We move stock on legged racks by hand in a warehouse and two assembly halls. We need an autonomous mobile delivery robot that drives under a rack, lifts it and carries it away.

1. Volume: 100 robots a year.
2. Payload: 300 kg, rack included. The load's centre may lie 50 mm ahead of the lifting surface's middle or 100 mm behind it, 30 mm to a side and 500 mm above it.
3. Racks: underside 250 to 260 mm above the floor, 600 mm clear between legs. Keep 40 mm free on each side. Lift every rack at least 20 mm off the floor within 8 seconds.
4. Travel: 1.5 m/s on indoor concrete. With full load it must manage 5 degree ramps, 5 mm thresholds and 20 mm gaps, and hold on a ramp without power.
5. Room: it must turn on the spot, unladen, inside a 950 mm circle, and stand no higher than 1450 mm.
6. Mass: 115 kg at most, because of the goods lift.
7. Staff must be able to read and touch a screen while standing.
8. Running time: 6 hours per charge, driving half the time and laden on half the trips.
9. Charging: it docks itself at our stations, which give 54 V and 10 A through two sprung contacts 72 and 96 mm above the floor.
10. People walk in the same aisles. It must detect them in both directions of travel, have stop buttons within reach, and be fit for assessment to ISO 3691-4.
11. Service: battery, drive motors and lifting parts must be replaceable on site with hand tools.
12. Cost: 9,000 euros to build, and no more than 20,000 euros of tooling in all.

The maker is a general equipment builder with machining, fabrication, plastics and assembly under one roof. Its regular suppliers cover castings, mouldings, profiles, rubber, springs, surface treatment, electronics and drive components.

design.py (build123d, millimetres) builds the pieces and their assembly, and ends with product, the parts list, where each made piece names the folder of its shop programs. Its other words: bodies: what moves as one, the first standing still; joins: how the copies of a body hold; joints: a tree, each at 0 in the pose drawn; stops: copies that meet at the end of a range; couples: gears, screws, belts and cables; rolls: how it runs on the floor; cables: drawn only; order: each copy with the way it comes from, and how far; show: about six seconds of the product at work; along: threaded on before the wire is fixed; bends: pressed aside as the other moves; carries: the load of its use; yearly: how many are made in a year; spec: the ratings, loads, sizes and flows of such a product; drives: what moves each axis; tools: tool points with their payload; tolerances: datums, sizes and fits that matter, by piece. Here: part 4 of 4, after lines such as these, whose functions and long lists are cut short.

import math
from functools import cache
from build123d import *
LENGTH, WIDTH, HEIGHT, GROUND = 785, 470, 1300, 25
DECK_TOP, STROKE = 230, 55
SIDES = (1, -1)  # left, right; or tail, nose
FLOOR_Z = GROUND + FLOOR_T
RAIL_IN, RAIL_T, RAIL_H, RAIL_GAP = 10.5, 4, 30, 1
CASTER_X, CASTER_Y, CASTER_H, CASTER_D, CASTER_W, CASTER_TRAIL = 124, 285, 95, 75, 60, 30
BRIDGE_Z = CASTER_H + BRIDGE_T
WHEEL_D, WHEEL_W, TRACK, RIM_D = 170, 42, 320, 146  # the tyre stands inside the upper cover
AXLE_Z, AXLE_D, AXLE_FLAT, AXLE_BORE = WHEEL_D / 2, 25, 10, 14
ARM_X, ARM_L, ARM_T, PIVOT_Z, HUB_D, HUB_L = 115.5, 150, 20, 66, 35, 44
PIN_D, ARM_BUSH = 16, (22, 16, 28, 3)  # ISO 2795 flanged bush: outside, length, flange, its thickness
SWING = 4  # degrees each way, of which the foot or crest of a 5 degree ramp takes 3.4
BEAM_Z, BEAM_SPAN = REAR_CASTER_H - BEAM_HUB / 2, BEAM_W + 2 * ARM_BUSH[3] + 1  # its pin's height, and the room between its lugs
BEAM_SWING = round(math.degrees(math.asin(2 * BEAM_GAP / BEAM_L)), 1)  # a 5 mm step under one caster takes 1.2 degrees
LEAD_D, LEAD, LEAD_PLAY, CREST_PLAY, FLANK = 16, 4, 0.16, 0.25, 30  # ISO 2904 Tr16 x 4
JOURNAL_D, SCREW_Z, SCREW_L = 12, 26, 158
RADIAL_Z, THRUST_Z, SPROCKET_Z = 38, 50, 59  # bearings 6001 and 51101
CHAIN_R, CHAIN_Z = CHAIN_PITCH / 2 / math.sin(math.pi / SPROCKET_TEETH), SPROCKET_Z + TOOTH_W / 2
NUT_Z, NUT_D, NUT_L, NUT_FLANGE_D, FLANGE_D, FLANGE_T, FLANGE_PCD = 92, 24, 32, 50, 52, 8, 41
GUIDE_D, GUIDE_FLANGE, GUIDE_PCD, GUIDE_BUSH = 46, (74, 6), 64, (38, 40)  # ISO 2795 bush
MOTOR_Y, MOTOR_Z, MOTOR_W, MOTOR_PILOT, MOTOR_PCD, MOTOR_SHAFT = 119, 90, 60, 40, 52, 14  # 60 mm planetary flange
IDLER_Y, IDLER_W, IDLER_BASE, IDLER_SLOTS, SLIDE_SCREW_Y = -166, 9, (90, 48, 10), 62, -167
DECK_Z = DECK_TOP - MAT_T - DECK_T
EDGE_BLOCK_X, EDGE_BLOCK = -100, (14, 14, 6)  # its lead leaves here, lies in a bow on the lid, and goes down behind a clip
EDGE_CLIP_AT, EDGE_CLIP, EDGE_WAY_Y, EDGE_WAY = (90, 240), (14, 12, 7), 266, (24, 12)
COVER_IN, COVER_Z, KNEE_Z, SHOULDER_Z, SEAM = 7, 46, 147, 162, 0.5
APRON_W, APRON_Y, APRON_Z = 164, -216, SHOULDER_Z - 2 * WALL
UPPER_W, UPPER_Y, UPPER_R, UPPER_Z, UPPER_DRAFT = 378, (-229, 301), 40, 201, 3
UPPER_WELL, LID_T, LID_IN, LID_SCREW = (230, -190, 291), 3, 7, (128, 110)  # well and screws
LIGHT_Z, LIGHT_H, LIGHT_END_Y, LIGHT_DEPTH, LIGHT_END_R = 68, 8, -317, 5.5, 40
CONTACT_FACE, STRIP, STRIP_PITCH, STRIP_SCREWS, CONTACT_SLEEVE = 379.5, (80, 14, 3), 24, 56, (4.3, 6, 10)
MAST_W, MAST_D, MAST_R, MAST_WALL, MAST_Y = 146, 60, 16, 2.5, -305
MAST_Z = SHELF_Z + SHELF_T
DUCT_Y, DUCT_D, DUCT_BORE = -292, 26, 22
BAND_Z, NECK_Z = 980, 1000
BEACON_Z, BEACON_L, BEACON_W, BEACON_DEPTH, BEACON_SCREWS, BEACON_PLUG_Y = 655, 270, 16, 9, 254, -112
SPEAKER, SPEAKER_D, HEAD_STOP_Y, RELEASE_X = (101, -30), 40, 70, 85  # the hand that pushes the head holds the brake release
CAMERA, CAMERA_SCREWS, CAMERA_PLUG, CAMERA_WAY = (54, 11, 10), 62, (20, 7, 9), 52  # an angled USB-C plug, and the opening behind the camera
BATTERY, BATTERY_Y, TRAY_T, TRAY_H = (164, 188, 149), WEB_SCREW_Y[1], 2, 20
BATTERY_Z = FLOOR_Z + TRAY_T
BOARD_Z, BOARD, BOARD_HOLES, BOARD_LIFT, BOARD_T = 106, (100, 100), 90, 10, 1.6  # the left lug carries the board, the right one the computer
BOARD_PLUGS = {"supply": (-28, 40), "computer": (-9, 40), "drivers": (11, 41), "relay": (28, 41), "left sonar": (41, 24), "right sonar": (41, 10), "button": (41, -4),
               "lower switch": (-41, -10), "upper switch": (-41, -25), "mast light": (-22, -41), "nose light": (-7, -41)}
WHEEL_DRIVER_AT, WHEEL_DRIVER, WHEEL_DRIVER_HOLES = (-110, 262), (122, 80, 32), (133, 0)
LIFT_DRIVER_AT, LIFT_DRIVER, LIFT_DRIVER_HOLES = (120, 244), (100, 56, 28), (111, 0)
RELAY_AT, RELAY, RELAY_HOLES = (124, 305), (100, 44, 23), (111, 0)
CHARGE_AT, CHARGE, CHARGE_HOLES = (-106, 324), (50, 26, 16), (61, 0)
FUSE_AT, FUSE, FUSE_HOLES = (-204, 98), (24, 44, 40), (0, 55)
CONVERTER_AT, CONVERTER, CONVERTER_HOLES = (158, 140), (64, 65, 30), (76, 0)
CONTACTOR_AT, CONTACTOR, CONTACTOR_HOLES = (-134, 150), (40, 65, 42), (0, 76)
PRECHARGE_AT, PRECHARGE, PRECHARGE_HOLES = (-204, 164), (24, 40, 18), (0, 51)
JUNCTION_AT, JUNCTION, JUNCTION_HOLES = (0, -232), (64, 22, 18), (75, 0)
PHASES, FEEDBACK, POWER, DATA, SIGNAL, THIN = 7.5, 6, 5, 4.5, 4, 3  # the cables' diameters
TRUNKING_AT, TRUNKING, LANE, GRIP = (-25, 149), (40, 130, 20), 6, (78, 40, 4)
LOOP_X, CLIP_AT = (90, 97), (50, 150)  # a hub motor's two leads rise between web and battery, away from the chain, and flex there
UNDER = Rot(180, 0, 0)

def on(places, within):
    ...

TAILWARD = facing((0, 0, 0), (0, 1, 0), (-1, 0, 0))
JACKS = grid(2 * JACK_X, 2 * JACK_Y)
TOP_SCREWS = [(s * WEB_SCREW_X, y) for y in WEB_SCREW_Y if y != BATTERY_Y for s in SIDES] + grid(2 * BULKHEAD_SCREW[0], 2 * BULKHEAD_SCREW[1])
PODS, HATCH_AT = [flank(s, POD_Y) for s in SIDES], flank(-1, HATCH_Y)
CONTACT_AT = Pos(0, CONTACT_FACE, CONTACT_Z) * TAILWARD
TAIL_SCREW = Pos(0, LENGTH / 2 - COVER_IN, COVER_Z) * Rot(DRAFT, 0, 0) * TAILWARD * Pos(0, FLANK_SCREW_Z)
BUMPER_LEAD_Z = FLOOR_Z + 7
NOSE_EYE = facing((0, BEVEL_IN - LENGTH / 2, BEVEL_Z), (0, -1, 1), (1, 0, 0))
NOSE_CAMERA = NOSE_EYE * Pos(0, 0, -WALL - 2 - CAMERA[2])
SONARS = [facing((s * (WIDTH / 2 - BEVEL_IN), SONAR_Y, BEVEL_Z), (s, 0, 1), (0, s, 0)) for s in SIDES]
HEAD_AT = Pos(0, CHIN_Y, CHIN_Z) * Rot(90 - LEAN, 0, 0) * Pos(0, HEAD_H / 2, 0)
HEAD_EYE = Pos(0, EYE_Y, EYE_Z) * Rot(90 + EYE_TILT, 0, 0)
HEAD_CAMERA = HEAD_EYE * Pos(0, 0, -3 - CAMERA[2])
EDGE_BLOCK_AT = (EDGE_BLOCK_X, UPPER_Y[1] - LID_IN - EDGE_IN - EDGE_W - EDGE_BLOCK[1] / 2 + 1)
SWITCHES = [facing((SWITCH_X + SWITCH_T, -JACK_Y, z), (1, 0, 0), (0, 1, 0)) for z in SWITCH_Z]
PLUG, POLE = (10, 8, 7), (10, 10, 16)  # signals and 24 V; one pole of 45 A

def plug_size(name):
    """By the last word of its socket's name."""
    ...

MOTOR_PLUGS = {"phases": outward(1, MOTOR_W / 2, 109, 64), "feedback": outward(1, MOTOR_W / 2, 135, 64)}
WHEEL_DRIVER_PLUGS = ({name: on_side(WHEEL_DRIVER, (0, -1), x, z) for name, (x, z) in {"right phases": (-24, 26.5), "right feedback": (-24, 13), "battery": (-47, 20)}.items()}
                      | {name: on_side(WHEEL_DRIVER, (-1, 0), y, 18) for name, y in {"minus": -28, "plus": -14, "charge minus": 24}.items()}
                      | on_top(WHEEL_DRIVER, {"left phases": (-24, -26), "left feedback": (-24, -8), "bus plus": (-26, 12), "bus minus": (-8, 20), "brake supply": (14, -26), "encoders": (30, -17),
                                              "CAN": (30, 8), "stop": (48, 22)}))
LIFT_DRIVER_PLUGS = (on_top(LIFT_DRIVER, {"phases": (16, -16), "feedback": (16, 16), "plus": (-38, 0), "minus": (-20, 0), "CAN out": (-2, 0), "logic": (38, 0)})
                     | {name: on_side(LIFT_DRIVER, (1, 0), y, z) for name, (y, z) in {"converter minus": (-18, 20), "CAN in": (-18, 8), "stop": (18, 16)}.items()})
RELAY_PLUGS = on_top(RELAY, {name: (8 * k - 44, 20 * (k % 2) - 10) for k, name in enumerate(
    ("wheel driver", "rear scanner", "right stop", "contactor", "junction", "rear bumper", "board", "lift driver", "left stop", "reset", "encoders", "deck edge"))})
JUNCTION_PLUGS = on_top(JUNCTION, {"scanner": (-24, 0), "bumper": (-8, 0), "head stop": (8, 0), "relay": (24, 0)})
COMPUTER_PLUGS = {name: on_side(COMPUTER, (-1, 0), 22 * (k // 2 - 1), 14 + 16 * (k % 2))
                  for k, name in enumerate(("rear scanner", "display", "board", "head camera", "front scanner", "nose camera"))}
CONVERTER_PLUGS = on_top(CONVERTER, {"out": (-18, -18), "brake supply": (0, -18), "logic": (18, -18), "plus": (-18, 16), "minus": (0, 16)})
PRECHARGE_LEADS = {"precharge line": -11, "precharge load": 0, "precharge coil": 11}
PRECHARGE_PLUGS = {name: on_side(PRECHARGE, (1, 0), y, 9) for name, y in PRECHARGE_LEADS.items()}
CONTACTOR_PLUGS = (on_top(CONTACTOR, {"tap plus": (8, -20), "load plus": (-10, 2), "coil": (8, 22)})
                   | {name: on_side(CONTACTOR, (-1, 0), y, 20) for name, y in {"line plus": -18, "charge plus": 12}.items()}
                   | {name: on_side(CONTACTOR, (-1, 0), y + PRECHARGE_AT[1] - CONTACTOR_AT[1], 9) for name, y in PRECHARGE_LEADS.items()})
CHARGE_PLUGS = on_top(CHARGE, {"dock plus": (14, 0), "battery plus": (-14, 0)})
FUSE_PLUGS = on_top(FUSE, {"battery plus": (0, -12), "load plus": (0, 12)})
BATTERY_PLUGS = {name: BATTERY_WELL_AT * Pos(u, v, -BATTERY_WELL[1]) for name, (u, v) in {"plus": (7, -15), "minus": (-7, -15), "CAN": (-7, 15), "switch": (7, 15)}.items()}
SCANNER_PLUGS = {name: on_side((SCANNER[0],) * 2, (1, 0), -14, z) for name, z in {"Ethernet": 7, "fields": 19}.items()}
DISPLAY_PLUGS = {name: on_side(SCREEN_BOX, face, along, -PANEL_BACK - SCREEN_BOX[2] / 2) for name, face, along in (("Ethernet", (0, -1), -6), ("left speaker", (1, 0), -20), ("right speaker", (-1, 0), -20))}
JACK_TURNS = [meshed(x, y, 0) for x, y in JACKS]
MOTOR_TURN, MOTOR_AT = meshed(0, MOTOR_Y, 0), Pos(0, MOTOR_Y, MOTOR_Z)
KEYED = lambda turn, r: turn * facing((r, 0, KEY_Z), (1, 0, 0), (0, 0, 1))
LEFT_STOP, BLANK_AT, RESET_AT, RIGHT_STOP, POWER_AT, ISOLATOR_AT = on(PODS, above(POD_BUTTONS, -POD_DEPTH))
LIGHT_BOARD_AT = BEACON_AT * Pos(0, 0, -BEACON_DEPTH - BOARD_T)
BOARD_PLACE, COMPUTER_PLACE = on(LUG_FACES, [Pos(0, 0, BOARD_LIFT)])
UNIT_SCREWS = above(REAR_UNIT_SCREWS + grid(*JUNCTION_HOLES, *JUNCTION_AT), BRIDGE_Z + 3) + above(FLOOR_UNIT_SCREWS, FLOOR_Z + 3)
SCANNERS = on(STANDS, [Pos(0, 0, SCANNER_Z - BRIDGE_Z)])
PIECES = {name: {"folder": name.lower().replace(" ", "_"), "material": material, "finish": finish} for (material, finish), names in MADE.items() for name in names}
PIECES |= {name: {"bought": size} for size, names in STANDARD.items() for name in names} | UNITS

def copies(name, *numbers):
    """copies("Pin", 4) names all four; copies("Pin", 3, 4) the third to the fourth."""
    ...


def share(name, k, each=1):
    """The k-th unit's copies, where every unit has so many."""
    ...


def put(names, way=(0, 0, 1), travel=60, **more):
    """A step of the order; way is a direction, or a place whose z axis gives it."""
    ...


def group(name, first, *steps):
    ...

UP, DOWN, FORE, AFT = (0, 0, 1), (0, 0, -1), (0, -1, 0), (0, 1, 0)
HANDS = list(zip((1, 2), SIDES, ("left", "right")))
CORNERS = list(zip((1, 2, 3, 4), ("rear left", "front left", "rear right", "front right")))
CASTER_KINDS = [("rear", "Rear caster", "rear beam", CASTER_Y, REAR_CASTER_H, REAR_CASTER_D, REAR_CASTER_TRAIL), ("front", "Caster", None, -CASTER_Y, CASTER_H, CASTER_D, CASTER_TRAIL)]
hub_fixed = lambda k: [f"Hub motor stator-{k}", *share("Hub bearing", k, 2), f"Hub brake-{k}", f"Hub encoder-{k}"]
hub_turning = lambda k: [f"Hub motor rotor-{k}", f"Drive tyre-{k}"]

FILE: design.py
BODIES = {"frame": ["Floor plate-1"],
          "deck": ["Deck plate-1", "Deck mat-1", "Deck switch strip-1", *copies("Deck pad", 4), *copies("Deck screw, thread lock", 8), *copies("Lift post", 4), *copies("Lift nut", 4), *copies("Lift nut screw", 12), "Dock foot-1", "Dock stand-1", "Dock body-1"],
          "lift motor": ["Lift motor shaft-1", "Motor key-1", "Motor sprocket-1", "Sprocket set screw, thread lock-1"], "idler": ["Idler sprocket-1"],
          "rear beam": ["Rear beam-1", "Beam hub-1", *share("Arm bush", 3, 2), *copies("Beam buffer", 2), *copies("Rear caster plate", 2), *copies("Caster screw, thread lock", 9, 16)]}
JOINTS = [{"name": "lift", "type": "slide", "on": "frame", "moves": "deck", "at": [0, 0, DECK_Z], "axis": UP, "range": [0, STROKE]},
          {"name": "lift motor", "type": "hinge", "on": "frame", "moves": "lift motor", "at": [0, MOTOR_Y, CHAIN_Z], "axis": UP},
          {"name": "idler", "type": "hinge", "on": "frame", "moves": "idler", "at": [0, IDLER_Y, CHAIN_Z], "axis": UP},
          {"name": "rear beam", "type": "hinge", "on": "frame", "moves": "rear beam", "at": [0, CASTER_Y, BEAM_Z], "axis": AFT, "range": [-BEAM_SWING, BEAM_SWING], "holds_by": "load"}]
STOP_LIST = [{"joint": "lift", "at": 0, "between": ["Deck plate-1", "Lift buffer-1"]}, {"joint": "lift", "at": STROKE, "between": ["Lift post-1", "Lift buffer-5"]}]
STOP_LIST += [{"joint": "rear beam", "at": s * BEAM_SWING, "between": ["Rear beam-1", "Rear bridge-1"]} for s in SIDES]
COUPLES = []  # the motor drives chain, screws and deck; the couples are written from the deck back
for k, s, hand in HANDS:
    BODIES[f"{hand} arm"] = [f"Suspension arm-{k}", f"Pivot hub-{k}", f"Caster pad-{k}", *share("Arm bush", k, 2), f"Axle cap-{k}", *share("Axle cap screw, thread lock", k, 2), *hub_fixed(k),
                             f"Caster plate-{k}", *share("Caster screw, thread lock", k, 4)]
    BODIES[f"{hand} wheel"] = hub_turning(k)
    JOINTS += [{"name": f"{hand} suspension", "type": "hinge", "on": "frame", "moves": f"{hand} arm", "at": [s * (ARM_X + HUB_L / 2), -ARM_L, PIVOT_Z], "axis": [1, 0, 0], "range": [-SWING, SWING], "holds_by": "load"},
               {"name": f"{hand} wheel", "type": "hinge", "on": f"{hand} arm", "moves": f"{hand} wheel", "at": [s * TRACK / 2, 0, AXLE_Z], "axis": [1, 0, 0]}]
    STOP_LIST += [{"joint": f"{hand} suspension", "at": at, "between": [f"Suspension arm-{k}", stop]} for at, stop in zip((-SWING, SWING), share("Arm buffer", k, 2))]
for k, s, hand in HANDS:
    for end, kind, carrier, y, height, d, trail in CASTER_KINDS:
        corner = f"{end} {hand}"
        BODIES[f"{corner} fork"], BODIES[f"{corner} caster"] = [f"{kind} fork-{k}"], [f"{kind} wheels-{k}"]
        JOINTS += [{"name": f"{corner} swivel", "type": "hinge", "on": carrier or f"{hand} arm", "moves": f"{corner} fork", "at": [s * CASTER_X, y, height - 12], "axis": UP},
                   {"name": f"{corner} caster", "type": "hinge", "on": f"{corner} fork", "moves": f"{corner} caster", "at": [s * CASTER_X, y + trail, d / 2], "axis": [1, 0, 0]}]
for (k, corner), (u, v) in zip(CORNERS, JACKS):
    BODIES[f"{corner} screw"] = [f"{name}-{k}" for name in ("Lift screw", "Screw key", "Screw sprocket", "Screw washer", "Screw lock nut", "Radial bearing inner ring", "Thrust bearing washer")]
    JOINTS += [{"name": f"{corner} screw", "type": "hinge", "on": "frame", "moves": f"{corner} screw", "at": [u, v, RADIAL_Z + 4], "axis": UP}]
    COUPLES += [{"follows": f"{corner} screw", "drive": "lift", "ratio": -360 / LEAD, "between": [f"Lift screw-{k}", f"Lift nut-{k}"]}]
    joint, wheel = ("lift motor", "Motor sprocket-1") if v > 0 else ("idler", "Idler sprocket-1")  # the screw's neighbour on the chain's back
    COUPLES += [{"follows": joint, "drive": f"{corner} screw", "between": [wheel, f"Screw sprocket-{k}"], "belt": "Lift chain-1", "crossed": True}]

# The frame is MIG stitch welded, the arms all round their hubs, the beam along both sides of its hub. Bumpers, mat, panes and screen are bonded with elastic tape or adhesive.
WEBS, BULKHEADS = ["Left web-1", "Right web-1"], ["Bulkhead-1", "Front bulkhead-1"]
WELDED = [*WEBS, *BULKHEADS, "Front bridge-1", "Rear bridge-1", *copies("Pivot lug", 2), *copies("Beam lug", 2), *copies("Wheel arch", 2), "Front rail-1", "Rear rail-1", "Battery tray-1"]
JOINS = [[name, "Floor plate-1", "weld"] for name in WELDED] + [[web, bulkhead, "weld"] for web in WEBS for bulkhead in BULKHEADS]
JOINS += [["Rear bridge-1", "Bulkhead-1", "weld"], ["Front bridge-1", "Front bulkhead-1", "weld"]]
JOINS += [[f"{name}-{k}", f"Suspension arm-{k}", "weld"] for k in (1, 2) for name in ("Pivot hub", "Caster pad")] + [["Beam hub-1", "Rear beam-1", "weld"]]
JOINS += [[cheek, f"Wheel arch-{k}", "weld"] for k in (1, 2) for cheek in share("Arch cheek", k, 2)] + [[lug, "Rear bridge-1", "weld"] for lug in copies("Beam lug", 2)]
JOINS += [[bush, hub, "press"] for k, hub in enumerate([*copies("Pivot hub", 2), "Beam hub-1"], 1) for bush in share("Arm bush", k, 2)]
JOINS += [[f"{a}-{k}", f"{b}-{k}", "press"] for k, _ in CORNERS for a, b in (("Guide bush", "Guide housing"), ("Radial bearing outer ring", "Bearing housing"))]
JOINS += [[name, "Neck-1", "glue"] for name in copies("Neck insert", 4)] + [[name, "Head bezel-1", "glue"] for name in copies("Bezel insert", 4)]
JOINS += [[a, b, "glue"] for a, b in (("Bumper-1", "Rear rail-1"), ("Bumper-2", "Front rail-1"), ("Deck mat-1", "Deck plate-1"), ("Battery pad-1", "Battery bar-1"), ("Nose diffuser-1", "Nose cover-1"),
                                      ("Nose LED strip-1", "Nose diffuser-1"), ("Nose window-1", "Nose cover-1"), ("Side sonar-1", "Tail cover-1"), ("Side sonar-2", "Tail cover-1"), ("Mast trim-1", "Mast shelf-1"),
                                      ("Cable duct-1", "Mast shelf-1"), ("Mast diffuser-1", "Mast-1"), ("Neck window-1", "Neck-1"), ("Screen gasket-1", "Head bezel-1"),
                                      ("Touch glass-1", "Screen gasket-1"), ("Display-1", "Touch glass-1"), ("Deck switch strip-1", "Deck plate-1"), ("Lid clip-1", "Top lid-1"))]
JOINS += [[glass, window_name, "glue"] for k, window_name in enumerate(("Nose window-1", "Neck window-1"), 1) for glass in share("Cover glass", k, 3)]
JOINS += [[f"Thrust bearing race-{k}", f"Bearing housing-{k}", "glue"] for k, _ in CORNERS]  # retaining compound, once the screw has centred it
JOINS += [[f"Lift buffer-{k + j}", f"Guide housing-{k}", "glue"] for k, _ in CORNERS for j in (0, 4)] + [["Cable grip-1", "Mast band-1", "glue"]]
JOINS += [[a, b, "glue"] for k in (1, 2) for a, b in ((f"Trunking-{k}", WEBS[k - 1]), ("Mast apron-1", f"Mast post-{k}"))]
JOINS += [["Floor plug-1", "Floor plate-1", "snap"], ["Dock foot-1", "Deck mat-1", "rests"]]

ORDER = [{"put": ["Floor plate-1"]}, put("Battery tray-1"), put(copies("Pivot lug", 2) + copies("Beam lug", 2)), put(copies("Wheel arch", 2)), put(copies("Arch cheek", 4), UP, 160), put(WEBS), put(BULKHEADS, UP, 170),
         put(["Front bridge-1", "Rear bridge-1"], UP, 170), put("Front rail-1", FORE, 400), put("Rear rail-1", AFT, 400)]
for k, _, hand in HANDS:
    ORDER += [group(f"{hand} mast post", f"Mast post-{k}", put(f"Mast post stud, thread lock-{k}", DOWN, 20)), put(f"@{hand} mast post", UP, 30)]
ORDER += [put(copies("Arm buffer", 4), UP, 30), {"put": copies("Bulkhead edge trim", 2) + copies("Web edge trim", 2), "in_place": "wound"}]  # the strip is pressed on round each opening
for k, s, hand in HANDS:
    ORDER += [group(f"{hand} arm", f"Suspension arm-{k}", put(f"Pivot hub-{k}", (s, 0, 0), 30), put(f"Caster pad-{k}", DOWN, 20), put(f"Arm bush-{2 * k - 1}", (-s, 0, 0), 20), put(f"Arm bush-{2 * k}", (s, 0, 0), 20)),
              put(f"@{hand} arm", UP, 200), put(f"Pivot pin-{k}", (s, 0, 0), 130),
              {"put": [f"Lead clip-{k}"], "path": [[-s * 30, 0, 0], [0, 0, 60]]}, put(f"Trunking-{k}"),
              put(hub_fixed(k) + hub_turning(k), DOWN, 170), put(f"Axle cap-{k}", DOWN, 100), put(share("Axle cap screw, thread lock", k, 2), DOWN, 80),
              put(f"Pin keeper-{k}", UP, 20), put(share("Keeper screw, thread lock", k, 2), (s, 0, 0), 20)]
ORDER += [group("rear beam", "Rear beam-1", put("Beam hub-1", DOWN, 20), put("Arm bush-5", FORE, 20), put("Arm bush-6", AFT, 20), put(copies("Beam buffer", 2), UP, 15)),
          put("@rear beam", DOWN, 100), put("Beam pin-1", AFT, 170), {"put": ["Pin keeper-3"], "path": [[0, 0, 6], [0, 70, 0]]}, put(share("Keeper screw, thread lock", 3, 2), AFT, 70)]
ORDER += [put([f"{kind} {part}-{k}" for part in ("plate", "fork", "wheels")], DOWN, 100) for kind in ("Caster", "Rear caster") for k in (1, 2)] + [put(copies("Caster screw, thread lock", 16), DOWN, 90)]
ORDER += [{"put": ["Idler slide-1"], "path": [[0, 0, 2], [0, 20, 0], [0, 0, 160]]}, put(copies("Idler slide washer", 2), UP, 160), put(copies("Idler slide screw", 2), UP, 160),
          put("Idler spacer-1", UP, 160), put(["Idler bearing-1", "Idler sprocket-1"], UP, 160), put("Idler washer-1", UP, 160), put("Idler screw, thread lock-1", UP, 160)]
for k, corner in CORNERS:
    ORDER += [group(f"{corner} spindle", f"Lift screw-{k}", put(f"Screw key-{k}", KEYED(JACK_TURNS[k - 1], 0), 10), put(f"Screw sprocket-{k}", DOWN, 60)),
              group(f"{corner} jack", f"Bearing housing-{k}", put([f"Radial bearing outer ring-{k}", f"Radial bearing inner ring-{k}"], DOWN, 25), put([f"Thrust bearing race-{k}", f"Thrust bearing washer-{k}"], UP, 15),
                    put(f"@{corner} spindle", UP, 45), put(f"Screw washer-{k}", DOWN, 20), put(f"Screw lock nut-{k}", DOWN, 20)),
              put(f"@{corner} jack", UP, 170)]
ORDER += [put(copies("Housing screw", 16), DOWN, 25),
          group("limit switches", "Switch bracket-1", put(copies("Limit switch", 2), (1, 0, 0), 30), put(["Limit switch nut-1", "Limit switch nut-3"], (1, 0, 0), 20), put(["Limit switch nut-2", "Limit switch nut-4"], (-1, 0, 0), 25)),
          {"put": ["@limit switches"], "path": [[0, 90, 0], [0, 0, 110]]}, {"put": copies("Switch bracket screw", 2), "path": [[0, 90, 0], [0, 0, 110]]},
          {"put": ["Wheel driver-1"], "path": [[0, 0, 1], [0, 12, 0], [0, 0, 150]]}, {"put": ["Contactor-1"], "path": [[0, 0, 1], [0, -12, 0], [0, 0, 150]]},
          put(["Lift driver-1", "Safety relay-1", "Charge module-1", "Stop junction-1", "Main fuse-1", "Precharge module-1", "Converter-1"], UP, 150), put(copies("Unit screw, thread lock", len(UNIT_SCREWS)), UP, 150),
          put(share("Board pillar", 1, 4), (1, 0, 0), 20), put("Control board-1", (1, 0, 0)), put(copies("Board screw", 4), (1, 0, 0), 15),
          put(share("Board pillar", 2, 4), (-1, 0, 0), 20), put("Navigation computer-1", (-1, 0, 0)), put(copies("Computer screw", 4), (-1, 0, 0), 50),
          group("contacts", "Contact block-1", put(copies("Contact sleeve", 4), AFT, 15), put(copies("Contact strip", 2), AFT, 10), put(copies("Contact screw", 4), AFT, 25), put(copies("Contact nut", 4), FORE, 15)),
          put("@contacts", UP, 90), put(copies("Contact block screw", 2), UP, 90),
          group("rear scanner", "Rear scanner stand-1", put("Laser scanner-1"), put(share("Scanner screw", 1, 4), DOWN, 40)),
          group("front scanner", "Front scanner stand-1", put("Laser scanner-2"), put(share("Scanner screw", 2, 4), DOWN, 40), put("Depth camera-1", NOSE_EYE, 20), put(share("Camera screw", 1, 2), NOSE_EYE, 20)),
          put("@rear scanner"), put("@front scanner"), put(copies("Stand screw", 4), UP, 20),
          put("Mast apron-1"), group("top plate", "Top plate-1", put(copies("Lid pillar", 4), UP, 15)),
          put("@top plate", UP, 110), put(copies("Top plate screw, thread lock", len(TOP_SCREWS)), UP, 30),
          put("Upper cover-1"), put(copies("Shelf shim", 2), UP, 35), put(copies("Shelf spacer", 2), UP, 35),
          group("mast light", "Mast diffuser-1", put("Light board-1", AFT, 15), put(copies("Light board screw", 2), AFT, 12)),
          group("neck", "Neck-1", put(copies("Neck insert", 4), HEAD_AT, 12), put("Depth camera-2", HEAD_EYE, 25), put(share("Camera screw", 2, 2), HEAD_EYE, 25), put("Neck window-1", HEAD_EYE, 10),
                put(share("Cover glass", 2, 3), HEAD_EYE, 10)),
          group("head", "Head shell-1", put(copies("Speaker", 2), HEAD_AT, 45), put(copies("Speaker screw", 4), HEAD_AT, 40), put(["Emergency stop button-3", "Brake release button-1"], HEAD_AT * UNDER, 30),
                put(["Panel nut-3", "Panel nut-7"], HEAD_AT, 45)),
          group("screen", "Head bezel-1", put(copies("Bezel insert", 4), HEAD_AT * UNDER, 12), put("Screen gasket-1", HEAD_AT, 10), put(["Touch glass-1", "Display-1"], HEAD_AT, 35)),
          group("mast", "Mast shelf-1", put("Cable duct-1", UP, 70), put("Mast trim-1", UP, 20), put("Mast-1", UP, 30), put(copies("Mast washer", 4), DOWN, 30), put(copies("Mast screw", 4), DOWN, 30),
                put("@mast light", FORE, 25), put("Mast band-1", UP, 20), put("Cable grip-1", UP, 10),
                put(copies("Neck sleeve", 4), UP, 30), put("@neck", UP, 20), put(copies("Neck washer", 4), UP, 240), put(copies("Neck screw", 4), UP, 270), put("@head", HEAD_AT, 60), put(copies("Head screw", 4), HEAD_AT, 45), put("@screen", HEAD_AT, 35), put(copies("Bezel screw", 4), HEAD_AT * UNDER, 45)),
          put("@mast", UP, 80), put(copies("Shelf washer", 2), UP, 20), put(copies("Shelf front screw", 2) + copies("Shelf rear screw", 2), UP, 45)]
# What wears comes last, so that it comes out first: through the open top, or with a cover.
for k, corner in CORNERS:
    ORDER += [group(f"{corner} post", f"Lift post-{k}", put(f"Lift nut-{k}", DOWN, 35), put(share("Lift nut screw", k, 3), DOWN, 20)), put(f"@{corner} post", UP, 128, lead=LEAD, at=[*JACKS[k - 1], NUT_Z]),
              group(f"{corner} guide", f"Guide housing-{k}", put(f"Guide bush-{k}"), put(f"Lift buffer-{k}", UP, 10), put(f"Lift buffer-{k + 4}", DOWN, 10)), put(f"@{corner} guide")]
ORDER += [put(copies("Guide screw", 16), UP, 20),
          group("lift drive", "Motor plate-1", put(copies("Motor post", 3), DOWN, 20), put(copies("Motor plate screw", 3), UP, 25), put(["Lift motor-1", "Lift motor shaft-1"], UP, 50), put(copies("Motor screw", 4), DOWN, 60),
                put("Motor key-1", KEYED(MOTOR_TURN, 0), 8), put("Motor sprocket-1", DOWN, 60), put("Sprocket set screw, thread lock-1", MOTOR_TURN * TAILWARD, 12)),
          put("@lift drive", UP, 190), put(copies("Motor post screw", 3), DOWN, 25),
          {"put": ["Lift chain-1"], "in_place": "threaded"},
          put("Battery-1", UP, 190), group("battery bar", "Battery bar-1", put("Battery pad-1", DOWN, 10)), put("@battery bar", UP, 40), put(copies("Battery bar screw", 2), UP, 30),
          group("lid", "Top lid-1", put("Lid clip-1", UP, 10)), put("@lid", UP, 30), put(copies("Lid screw", 4), UP, 20),
          put(copies("Deck pad", 4), UP, 15), group("deck", "Deck plate-1", put("Deck mat-1", UP, 15), put("Deck switch strip-1", DOWN, 15)), put("@deck", UP, 40), put(copies("Deck screw, thread lock", 8), UP, 30),
          put("Bumper-1", AFT, 400), put("Bumper-2", FORE, 400), put("Floor plug-1", DOWN, 15),
          group("nose", "Nose cover-1", put("Nose diffuser-1", FORE, 100), put("Nose LED strip-1", AFT, 100), put("Nose window-1", NOSE_EYE, 15), put(share("Cover glass", 1, 3), NOSE_EYE, 10)),
          group("tail", "Tail cover-1", *[put(f"Side sonar-{k}", SONARS[k - 1], 25) for k in (1, 2)]),
          put("@nose", FORE, 400), put("@tail", AFT, 400)]
POD_ROWS = [[put(["Reset button-1", "Pod blanking plug-1"], PODS[0], 50), put(copies("Panel nut", 5, 6), PODS[0] * UNDER, 30)],
            [put("Power button-1", PODS[1], 50), put("Panel nut-4", PODS[1] * UNDER, 30), put("Isolator switch-1", PODS[1] * UNDER, 30), put("Panel nut-8", PODS[1], 30)]]
for (k, _, hand), pod, row in zip(HANDS, PODS, POD_ROWS):
    ORDER += [group(f"{hand} pod", f"Button pod-{k}", put(f"Emergency stop button-{k}", pod, 50), put(f"Panel nut-{k}", pod * UNDER, 30), *row),
              put(f"@{hand} pod", pod, 60), put([f"Nose cover screw-{k}", *share("Tail cover screw", k, 2)], pod, 20)]
ORDER += [put("Fuse hatch-1", HATCH_AT, 20), put(copies("Tail cover screw", 5, 6), HATCH_AT, 20), put("Tail end screw-1", TAIL_SCREW, 20), put(["Dock foot-1", "Dock stand-1", "Dock body-1"], UP, 40)]


# ================================================================ harness
BEND = 3.4  # a bend's radius, in diameters


def spot(place, x=0, y=0, z=0):
    return (place * Pos(x, y, z)).position


def mouth(place, z):
    return [spot(place, z=z)]


def mouths(place, sockets):
    return {name: mouth(place * q, plug_size(name)[2]) for name, q in sockets.items()}


def cable(d, colour, start, way, end, arm=None, from_deck=None):
    """start and end: each plug, and the corners of its lead. way: the runs between them. "y80" runs to that y, "y" to the far
    lead's y, and "y80,z120" runs aslant. Every corner is rounded. The first bend of a lead that leaves an arm moves with it.
    from_deck: where on the deck the lead sets out toward the nose, in a free bow to its start."""
    corners = list(start)
    for run in way.split():
        q = list(corners[-1])
        for word in run.split(","):
            axis = "xyz".index(word[0])
            q[axis] = float(word[1:]) if word[1:] else list(end[-1])[axis]
        corners.append(Vector(*q))
    corners += end[::-1]
    points = [(corners[0], corners[1] - corners[0])]
    for a, b, c in zip(corners, corners[1:], corners[2:]):
        u, v = (b - a).normalized(), (c - b).normalized()
        half = math.radians(u.get_angle(v)) / 2
        reach = BEND * d * math.tan(half)
        if half > 0.3:
            points += [(b - u * reach, u), (b + (v - u).normalized() * BEND * d * (1 / math.cos(half) - 1), u + v), (b + v * reach, v)]
        elif half > 0.002:
            points += [(b - u * max(reach, 2), u), (b + v * max(reach, 2), v)]
    points.append((corners[-1], corners[-1] - corners[-2]))
    points = [p for p, after in zip(points, points[1:] + [None]) if not after or (after[0] - p[0]).length > 1.5 or p is points[0]]
    if arm:
        points[4:7] = [(start[-1], start[-1] - start[-2])]  # the loop that flexes, as far as its clip
    moving = [arm] * 4 if arm else []
    if from_deck:
        points, moving = [(from_deck, Vector(FORE)), *points], ["deck"]
    return {"d": d, "finish": f"{colour} rubber",
            "through": [[moving[k] if k < len(moving) else "frame", [round(v, 2) for v in q], [round(v, 4) for v in u.normalized()]] for k, (q, u) in enumerate(points)]}


AT_BATTERY, AT_FUSE = mouths(Pos(0, BATTERY_Y, BATTERY_Z), BATTERY_PLUGS), mouths(Pos(*FUSE_AT, FLOOR_Z), FUSE_PLUGS)
AT_CONVERTER, AT_CONTACTOR = mouths(Pos(*CONVERTER_AT, FLOOR_Z), CONVERTER_PLUGS), mouths(Pos(*CONTACTOR_AT, FLOOR_Z), CONTACTOR_PLUGS)
AT_WHEEL_DRIVER, AT_LIFT_DRIVER = mouths(Pos(*WHEEL_DRIVER_AT, BRIDGE_Z), WHEEL_DRIVER_PLUGS), mouths(Pos(*LIFT_DRIVER_AT, BRIDGE_Z), LIFT_DRIVER_PLUGS)
AT_RELAY, AT_COMPUTER = mouths(Pos(*RELAY_AT, BRIDGE_Z), RELAY_PLUGS), mouths(COMPUTER_PLACE, COMPUTER_PLUGS)

AT_JUNCTION, AT_CHARGE = mouths(Pos(*JUNCTION_AT, BRIDGE_Z), JUNCTION_PLUGS), mouths(Pos(*CHARGE_AT, BRIDGE_Z), CHARGE_PLUGS)
AT_PRECHARGE = mouths(Pos(*PRECHARGE_AT, FLOOR_Z), PRECHARGE_PLUGS)
AT_DECK_STRIP = Vector(EDGE_BLOCK_AT[0], EDGE_BLOCK_AT[1] - EDGE_BLOCK[1] / 2, DECK_Z - EDGE_BLOCK[2] / 2)
AT_LID_CLIP = [Vector(EDGE_CLIP_AT[0], y, UPPER_Z + LID_T + EDGE_CLIP[2] / 2) for y in (EDGE_CLIP_AT[1] - EDGE_CLIP[1] / 2, EDGE_WAY_Y + 2)]
AT_LIFT_MOTOR, (AT_REAR_SCANNER, AT_FRONT_SCANNER) = mouths(MOTOR_AT, MOTOR_PLUGS), [mouths(q, SCANNER_PLUGS) for q in SCANNERS]
AT_BOARD = {name: [spot(BOARD_PLACE, x, y, z) for z in (BOARD_T, BOARD_T + 12)] for name, (x, y) in BOARD_PLUGS.items()}
AT_ISOLATOR = [[spot(ISOLATOR_AT, 0, v, -30)] for v in (8, -8)]
AT_RESET = [[spot(RESET_AT, 0, v, -24)] for v in (5, -5)]
AT_STRIPS = [[spot(CONTACT_AT, -STRIP_SCREWS / 2, s * STRIP_PITCH / 2, -16)] for s in SIDES]
AT_BUMPERS = [[Vector(0, e * (LENGTH / 2 - inset), BUMPER_LEAD_Z) for inset in (RAIL_IN + RAIL_T + 2, RAIL_IN + RAIL_T + 4)] for e in SIDES]
AT_SONARS = [mouth(q, -14) for q in SONARS]
AT_PHASES, AT_FEEDBACK = [[[Vector(s * u, v, w) for u, v, w in ((ARM_X + 4, y, AXLE_Z), (x, y, AXLE_Z), (x, y, CLIP_AT[1]), (x, CLIP_AT[0] - 5, CLIP_AT[1]))] for s in SIDES]
                          for x, y in zip(LOOP_X, (-FEEDBACK / 2 - 0.1, PHASES / 2 + 0.1))]
AT_NOSE_CAMERA = [spot(NOSE_CAMERA, -CAMERA_PLUG[0] / 2, 0, -CAMERA_PLUG[2] / 2)]
AT_NOSE_LIGHT = [Vector(WIDTH / 2 - COVER_IN - LIGHT_DEPTH - SIGNAL / 2, LIGHT_END_Y - 4, LIGHT_Z)]

# Down the mast and through the duct, each in its lane.
down_mast = lambda x, y, z: [Vector(x * LANE, DUCT_Y + y * LANE, level) for level in (z, APRON_Z)]
DISPLAY_PLUG, *SPEAKER_PLUGS = on([HEAD_AT], DISPLAY_PLUGS.values())
AT_DISPLAY = [*mouth(DISPLAY_PLUG, PLUG[2]), spot(DISPLAY_PLUG, z=22), *down_mast(-1, 0, 1102)]
AT_HEAD_STOP = [spot(HEAD_AT, LANE, y, z) for y, z in ((HEAD_STOP_Y - 8, -27), (52, -27), (34, -36), (-62, -36))] + down_mast(1, 0, 1102)
AT_RELEASE, AT_HEAD_STOP_SIDE = [[spot(HEAD_AT, x, HEAD_STOP_Y, -27)] for x in (RELEASE_X - 10, 10)]
AT_HEAD_CAMERA = [*[spot(HEAD_CAMERA, -CAMERA_PLUG[0] / 2 - u, 0, -CAMERA_PLUG[2] / 2 - w) for u, w in ((0, 0), (12, 0), (12, 26))],
                  *[Vector(0, MAST_Y, z) for z in (NECK_Z + 30, BAND_Z - 20)], *down_mast(0, 1, MAST_Z + 30)]
AT_MAST_LIGHT = [spot(LIGHT_BOARD_AT, 0, BEACON_PLUG_Y), *down_mast(0, -1, BEACON_Z + BEACON_PLUG_Y)]
SPEAKER_LEADS = [(colour, [spot(HEAD_AT, s * x, SPEAKER[1] + v, -29) for x in (SPEAKER[0] - 12.8, SPEAKER[0] - 19)], [spot(plug, s * v, 0, z) for z in (PLUG[2], 13)])
                 for s, plug in zip(SIDES, SPEAKER_PLUGS) for v, colour in ((2, "red"), (-2, "black"))]

# 48 V, battery, 40 A fuse, isolator (6 mm2, on 45 A poles): through the contactor to the wheel driver (2 x 15 A) and the lift driver (8 A); ahead of it to the converter (3 A).
#   The precharge module bridges the contactor with 22 ohm (2.3 A at most) for 0.3 s, which fills the drivers' 2 mF; only then does the contactor close, once a start or reset.
#   The power button switches the battery's output on, and off again once the computer has shut down; the computer does the same over CAN at 10% of charge.
# 54 V, dock, 10 A: from the contact strips through the charge module to the isolator's load side. Its diode keeps the strips dead, and its 15 A fuse guards their leads.
# 24 V, converter, 6 A: to the control board (4 A fuse), and from there to the computer (2.1 A), the safety relay, both lights and both limit switches; and to both drivers,
#   whose logic and encoders so stay alive through every stop (0.2 A), and which feed the brakes: the wheels' 2 A for 0.3 s to lift, then 8 V and 5 W to hold; the lift's 0.3 A while it runs.
#   The computer's ports power both scanners and the display with their Ethernet, and both cameras by USB (5 V). The display drives the speakers.
# 5 V, control board, 0.5 A: the sonars, and its own 3.3 V.
# With everything on, the 24 V rail takes 81 W from the pack. Driving for half of a shift at 1 m/s, and laden on half of its trips, adds 31 W: the 936 Wh from 90% down to 10% last 8.4 hours,
#   or 5 hours under 300 kg without a pause.
# Each motor has two leads to its driver: the phases (3 x 1.5 mm2 at a wheel, 3 x 0.75 at the lift), and one for Hall sensors, encoder and brake.
#   CAN: computer, control board, lift driver, wheel driver, battery.
# Three stop buttons, the brake release, both bumpers, the deck's switch strip and both scanners reach the safety relay in two channels, those at the nose through the junction at the mast's foot.
#   Every trip is a controlled stop: the motors slow the robot at 1.2 m/s2 (0.94 m from 1.5 m/s), with 590 N at most (0.07 m from 0.3 m/s, laden down the 5 degree ramp), and the relay watches both encoders.
#   At rest, after 2.2 s, or at once if the speed doesn't fall, it cuts the drivers' torque-off inputs and the brakes fall in. They alone give the same 590 N, 1.7 times the ramp's pull.
#   After a scanner the contactor stays closed, and the robot goes on when the field is clear. After a button or a bumper the relay drops it too, and only the reset button,
#   wired straight to the relay, closes it again, if its mirror contact shows that it had opened. The control board can hold the relay open, but not close it.
#   The relay, and not the computer, picks the scanners' fields, from the speed and direction of both wheels: 2 m ahead up to 1.5 m/s, 0.7 m up to 0.8 m/s, and 0.2 m from rest
#   up to 0.3 m/s, at which alone the robot runs in under a rack, turns on the spot, reverses, or goes down a ramp laden. The computer slows it before each ramp on its map.
#   The relay stops it if it reverses faster, and keeps a field that has tripped until that field is clear.
#   The rear field draws back to the bumper only while the robot backs onto its dock, under 0.05 m/s.
#   The deck's switch strip stops the lift within 1 mm if it meets a hand on lid or shelf, and then lets it only rise.
#   The brake release springs back. While it is held, its NC contact keeps the relay open, and its NO contact has the wheel driver lift the brakes, so that the robot can be pushed;
#   they fall in when it is let go, or above 0.8 m/s. A charger on the strips feeds them if the battery is flat. There is no fan.
# What runs from end to end lies in the trunking on the webs. Leads to what sits in a cover have 300 more, so that it can be drawn off
CABLES = [
    cable(PHASES, "orange", AT_PHASES[0], "y103 x36 y143,z190 x-28 y x", AT_WHEEL_DRIVER["left phases"], "left arm"),
    cable(PHASES, "orange", AT_PHASES[1], "y81 x-118,y109 y135 y155,z y179 x,y195", AT_WHEEL_DRIVER["right phases"], "right arm"),
    cable(FEEDBACK, "green", AT_FEEDBACK[0], "y99 x73,z174 x-29 y x", AT_WHEEL_DRIVER["left feedback"], "left arm"),
    cable(FEEDBACK, "green", AT_FEEDBACK[1], "y75 x,y111 y131 y165,z", AT_WHEEL_DRIVER["right feedback"], "right arm"),
    cable(FEEDBACK, "orange", AT_LIFT_MOTOR["phases"], "x56 x72,z170 x", AT_LIFT_DRIVER["phases"]),
    cable(FEEDBACK, "green", AT_LIFT_MOTOR["feedback"], "x62 y290,z190 x106 x,y", AT_LIFT_DRIVER["feedback"]),
    cable(POWER, "red", AT_BATTERY["plus"], "y107 x y,z100", AT_FUSE["battery plus"]),
    cable(POWER, "red", AT_FUSE["load plus"], "z x-166 y", AT_ISOLATOR[0]),
    cable(POWER, "red", AT_ISOLATOR[1], "x-166 z x-188,y174 y", AT_CONTACTOR["line plus"]),
    cable(POWER, "red", AT_CONTACTOR["load plus"], "z143 x-206 y226 y,z", AT_WHEEL_DRIVER["plus"]),
    cable(POWER, "black", AT_BATTERY["minus"], "y115 x-213 y139,z144 y213 y,z", AT_WHEEL_DRIVER["minus"]),
    cable(POWER, "red", AT_WHEEL_DRIVER["bus plus"], "z191 x52 x,y", AT_LIFT_DRIVER["plus"]),
    cable(POWER, "black", AT_WHEEL_DRIVER["bus minus"], "z171 x y", AT_LIFT_DRIVER["minus"]),
    cable(POWER, "red", AT_CONTACTOR["tap plus"], "z113 y84 x118 y x,z91", AT_CONVERTER["plus"]),
    cable(POWER, "black", AT_LIFT_DRIVER["converter minus"], "x206 y206,z143 y x", AT_CONVERTER["minus"]),
    cable(SIGNAL, "red", AT_STRIPS[0], "y347 x-72 z150 x,y", AT_CHARGE["dock plus"]),
    cable(POWER, "red", AT_CHARGE["battery plus"], "z153 x-188,y256 y174 z93 y,z81 z", AT_CONTACTOR["charge plus"]),
    cable(SIGNAL, "black", AT_STRIPS[1], "y349 x12,z88 x-90 x-130,z x-205 y", AT_WHEEL_DRIVER["charge minus"]),
    cable(POWER, "black", AT_CONVERTER["out"], "z x118,y100 y-208 x210 y", AT_BOARD["supply"]),
    cable(SIGNAL, "black", AT_CONVERTER["brake supply"], "z146 x116 y204 z182 x y", AT_WHEEL_DRIVER["brake supply"]),
    cable(POWER, "black", AT_BOARD["computer"], "x217 y-214 x-173 x,y-234 z", AT_COMPUTER["board"]),
    cable(SIGNAL, "purple", AT_BOARD["drivers"], "x217 y-114,z127 y-80 z155 x149 x129,z175 y200 z137 x191 y,z", AT_LIFT_DRIVER["CAN in"]),
    cable(SIGNAL, "purple", AT_LIFT_DRIVER["CAN out"], "z156 y292 x-58 x,y", AT_WHEEL_DRIVER["CAN"]),
    cable(SIGNAL, "purple", AT_WHEEL_DRIVER["battery"], "y209 x-121,y173 y119 x-93,z x", AT_BATTERY["CAN"]),
    cable(SIGNAL, "yellow", mouth(LEFT_STOP, -24), "x z122 y214 z152 y", AT_RELAY["left stop"]),
    cable(SIGNAL, "yellow", mouth(RIGHT_STOP, -24), "x-161 z150 x-43,y x", AT_RELAY["right stop"]),
    cable(SIGNAL, "yellow", AT_HEAD_STOP, "z142 x-10,y-276 y-250 x,y", AT_JUNCTION["head stop"]),
    cable(SIGNAL, "yellow", AT_BUMPERS[1], "y-272 z118 x-24,z142 y-248 x,y", AT_JUNCTION["bumper"]),
    cable(SIGNAL, "yellow", AT_FRONT_SCANNER["fields"], "x-46 y-274 x,y-252 y", AT_JUNCTION["scanner"]),
    cable(FEEDBACK, "yellow", AT_JUNCTION["relay"], "z152 x122 y203 x,y248,z154 y", AT_RELAY["junction"]),
    cable(SIGNAL, "yellow", AT_BUMPERS[0], "y358 z154 x y", AT_RELAY["rear bumper"]),
    cable(SIGNAL, "yellow", AT_REAR_SCANNER["fields"], "x", AT_RELAY["rear scanner"]),
    cable(THIN, "yellow", AT_RELAY["contactor"], "z155 x86,y297 x y", AT_CONTACTOR["coil"]),
    cable(THIN, "yellow", AT_RELAY["wheel driver"], "z145 x-46 y259 x,z161 y", AT_WHEEL_DRIVER["stop"]),
    cable(THIN, "yellow", AT_RELAY["lift driver"], "z153 x188,y z", AT_LIFT_DRIVER["stop"]),
    cable(THIN, "yellow", AT_RESET[0], "x y208 y226,z144 y", AT_RELAY["reset"]),
    cable(SIGNAL, "grey", AT_BOARD["relay"], "x209 y-101,z142 y-85 x168,z146 x147 z175 x119 y182 x,y216 y246 y,z141", AT_RELAY["board"]),
    cable(THIN, "grey", AT_RESET[1], "x167 y94 x128,z155 y-98 x155 x164,y-89 x191 x205,y z", AT_BOARD["button"]),
    cable(THIN, "yellow", AT_RELEASE, "", AT_HEAD_STOP_SIDE),
    cable(SIGNAL, "green", AT_WHEEL_DRIVER["encoders"], "z181 y273 x91 x137,y296,z150 x,y", AT_RELAY["encoders"]),
    cable(SIGNAL, "yellow", AT_LID_CLIP, "z165 x104,y295,z149 x,y", AT_RELAY["deck edge"], from_deck=AT_DECK_STRIP),
    cable(THIN, "black", AT_CONVERTER["logic"], "z81 x165,y145 y152 y230,z149 x,y", AT_LIFT_DRIVER["logic"]),
    *[cable(THIN, colour, AT_CONTACTOR[name], "", AT_PRECHARGE[name]) for name, colour in zip(PRECHARGE_LEADS, ("red", "red", "yellow"))],
    cable(THIN, "grey", mouth(POWER_AT, -24), "x-138 y119 x z", AT_BATTERY["switch"]),
    cable(THIN, "grey", mouth(SWITCHES[0], -16), "x12 z134 y-212 x204 y z", AT_BOARD["lower switch"]),
    cable(THIN, "grey", mouth(SWITCHES[1], -16), "x8 z133 y-216 x208 y z", AT_BOARD["upper switch"]),
    cable(THIN, "grey", AT_SONARS[0], "x201,z137 y158 x127,y84 y-100 x143,z153 y-76 x205 z y", AT_BOARD["left sonar"]),
    cable(THIN, "grey", AT_SONARS[1], "x-193,z129 y216 x-163 y186 x-131 y156 x-121,y146 y114 x-57 y80 x121 y44 y32,z141 y-84 y-96,z129 x145 z153 x157,y-84 x211 y-116 z x199,y", AT_BOARD["right sonar"]),
    cable(SIGNAL, "grey", AT_MAST_LIGHT, "z140 x86,y-212 x208 y z", AT_BOARD["mast light"]),
    cable(SIGNAL, "grey", AT_NOSE_LIGHT, "y-314 x207,y-304 y-269 z37 y z", AT_BOARD["nose light"]),
    cable(DATA, "blue", AT_FRONT_SCANNER["Ethernet"], "x-140 y-218 x,z", AT_COMPUTER["front scanner"]),
    cable(DATA, "blue", AT_REAR_SCANNER["Ethernet"], "x48 y288,z108 x-32 y90 x-80 x-124,z153 y-233 x y-209,z", AT_COMPUTER["rear scanner"]),
    cable(DATA, "blue", AT_DISPLAY, "z140 x-80,y-218 x-172 x-184,z x", AT_COMPUTER["display"]),
    cable(THIN, "black", AT_HEAD_CAMERA, "z150 y-272,z136 y-214 x-178 x,z", AT_COMPUTER["head camera"]),
    cable(THIN, "black", AT_NOSE_CAMERA, "x-22 z107 x-156 x,y-310 z", AT_COMPUTER["nose camera"]),
    *[cable(1.6, colour, start, "", end) for colour, start, end in SPEAKER_LEADS],
]

product = {
    "name": "Autonomous mobile delivery robot with lifting deck",
    "yearly": 100,
    "pieces": PIECES, "bodies": BODIES, "joins": JOINS, "joints": JOINTS, "stops": STOP_LIST, "couples": COUPLES, "cables": CABLES, "order": ORDER,
    "rolls": {"along": FORE, "wheels": [[f"{hand} wheel", f"Drive tyre-{k}"] for k, _, hand in HANDS] + [[f"{end} {hand} caster", f"{kind} wheels-{k}"] for k, _, hand in HANDS for end, kind, *_ in CASTER_KINDS]},
    "bends": [[name, "Rear bridge-1"] for name in copies("Beam buffer", 2)],
    # 1.5 m/s on the 170 tyre; laden, it takes a 5 mm step at 0.3 m/s, and after a stop there backs off 0.15 m for a run. The lift: 0.64 N m x 18 x 0.9 on a 4 mm lead at 30% gives 4.9 kN, at 167 rpm.
    "drives": [*[{"joint": f"{hand} wheel", "by": [f"Hub motor stator-{k}", f"Hub motor rotor-{k}"], "rated": 18, "peak": 30, "speed": 1012, "brake": True} for k, _, hand in HANDS],
               {"joint": "lift", "by": ["Lift motor-1", "Lift motor shaft-1"], "rated": 4500, "peak": 9000, "speed": 11, "brake": True}],
    "tolerances": {"Pivot hub": {"features": [{"at": [0, 0, HUB_L / 2], "d": ARM_BUSH[0], "size": "H7"}]},
                   "Beam hub": {"features": [{"at": [0, 0, 0], "d": ARM_BUSH[0], "size": "H7"}]},
                   "Guide housing": {"features": [{"at": [GUIDE_BUSH[0] / 2, 0, 5], "size": "H7"}]},
                   "Bearing housing": {"features": [{"at": [13.99, 0, 5], "size": [-0.008, 0.013]}]},  # 28 N7
                   "Lift screw": {"features": [{"at": [-JOURNAL_D / 2, 0, RADIAL_Z + 4 - SCREW_Z], "size": "js6"}]}},
    "tools": [{"on": "Deck mat-1", "at": [0, 0, DECK_TOP], "payload_kg": 300}],
    "carries": [{"on": ["Deck mat-1"], "newtons": 2943}],
    "spec": {"size": [WIDTH, LENGTH, HEIGHT], "grams": 100000, "volts": 48, "watts": 120, "run_hours": 6},
    "show": [{"move": {"roll": -400}, "seconds": 1.2}, {"move": {"lift": STROKE}, "seconds": 1.5}, {"light": True, "seconds": 0.3}, {"move": {"roll": 500}, "seconds": 1.6},
             {"move": {"lift": 0}, "seconds": 1.2}, {"move": {"roll": 0}, "seconds": 1}],
}
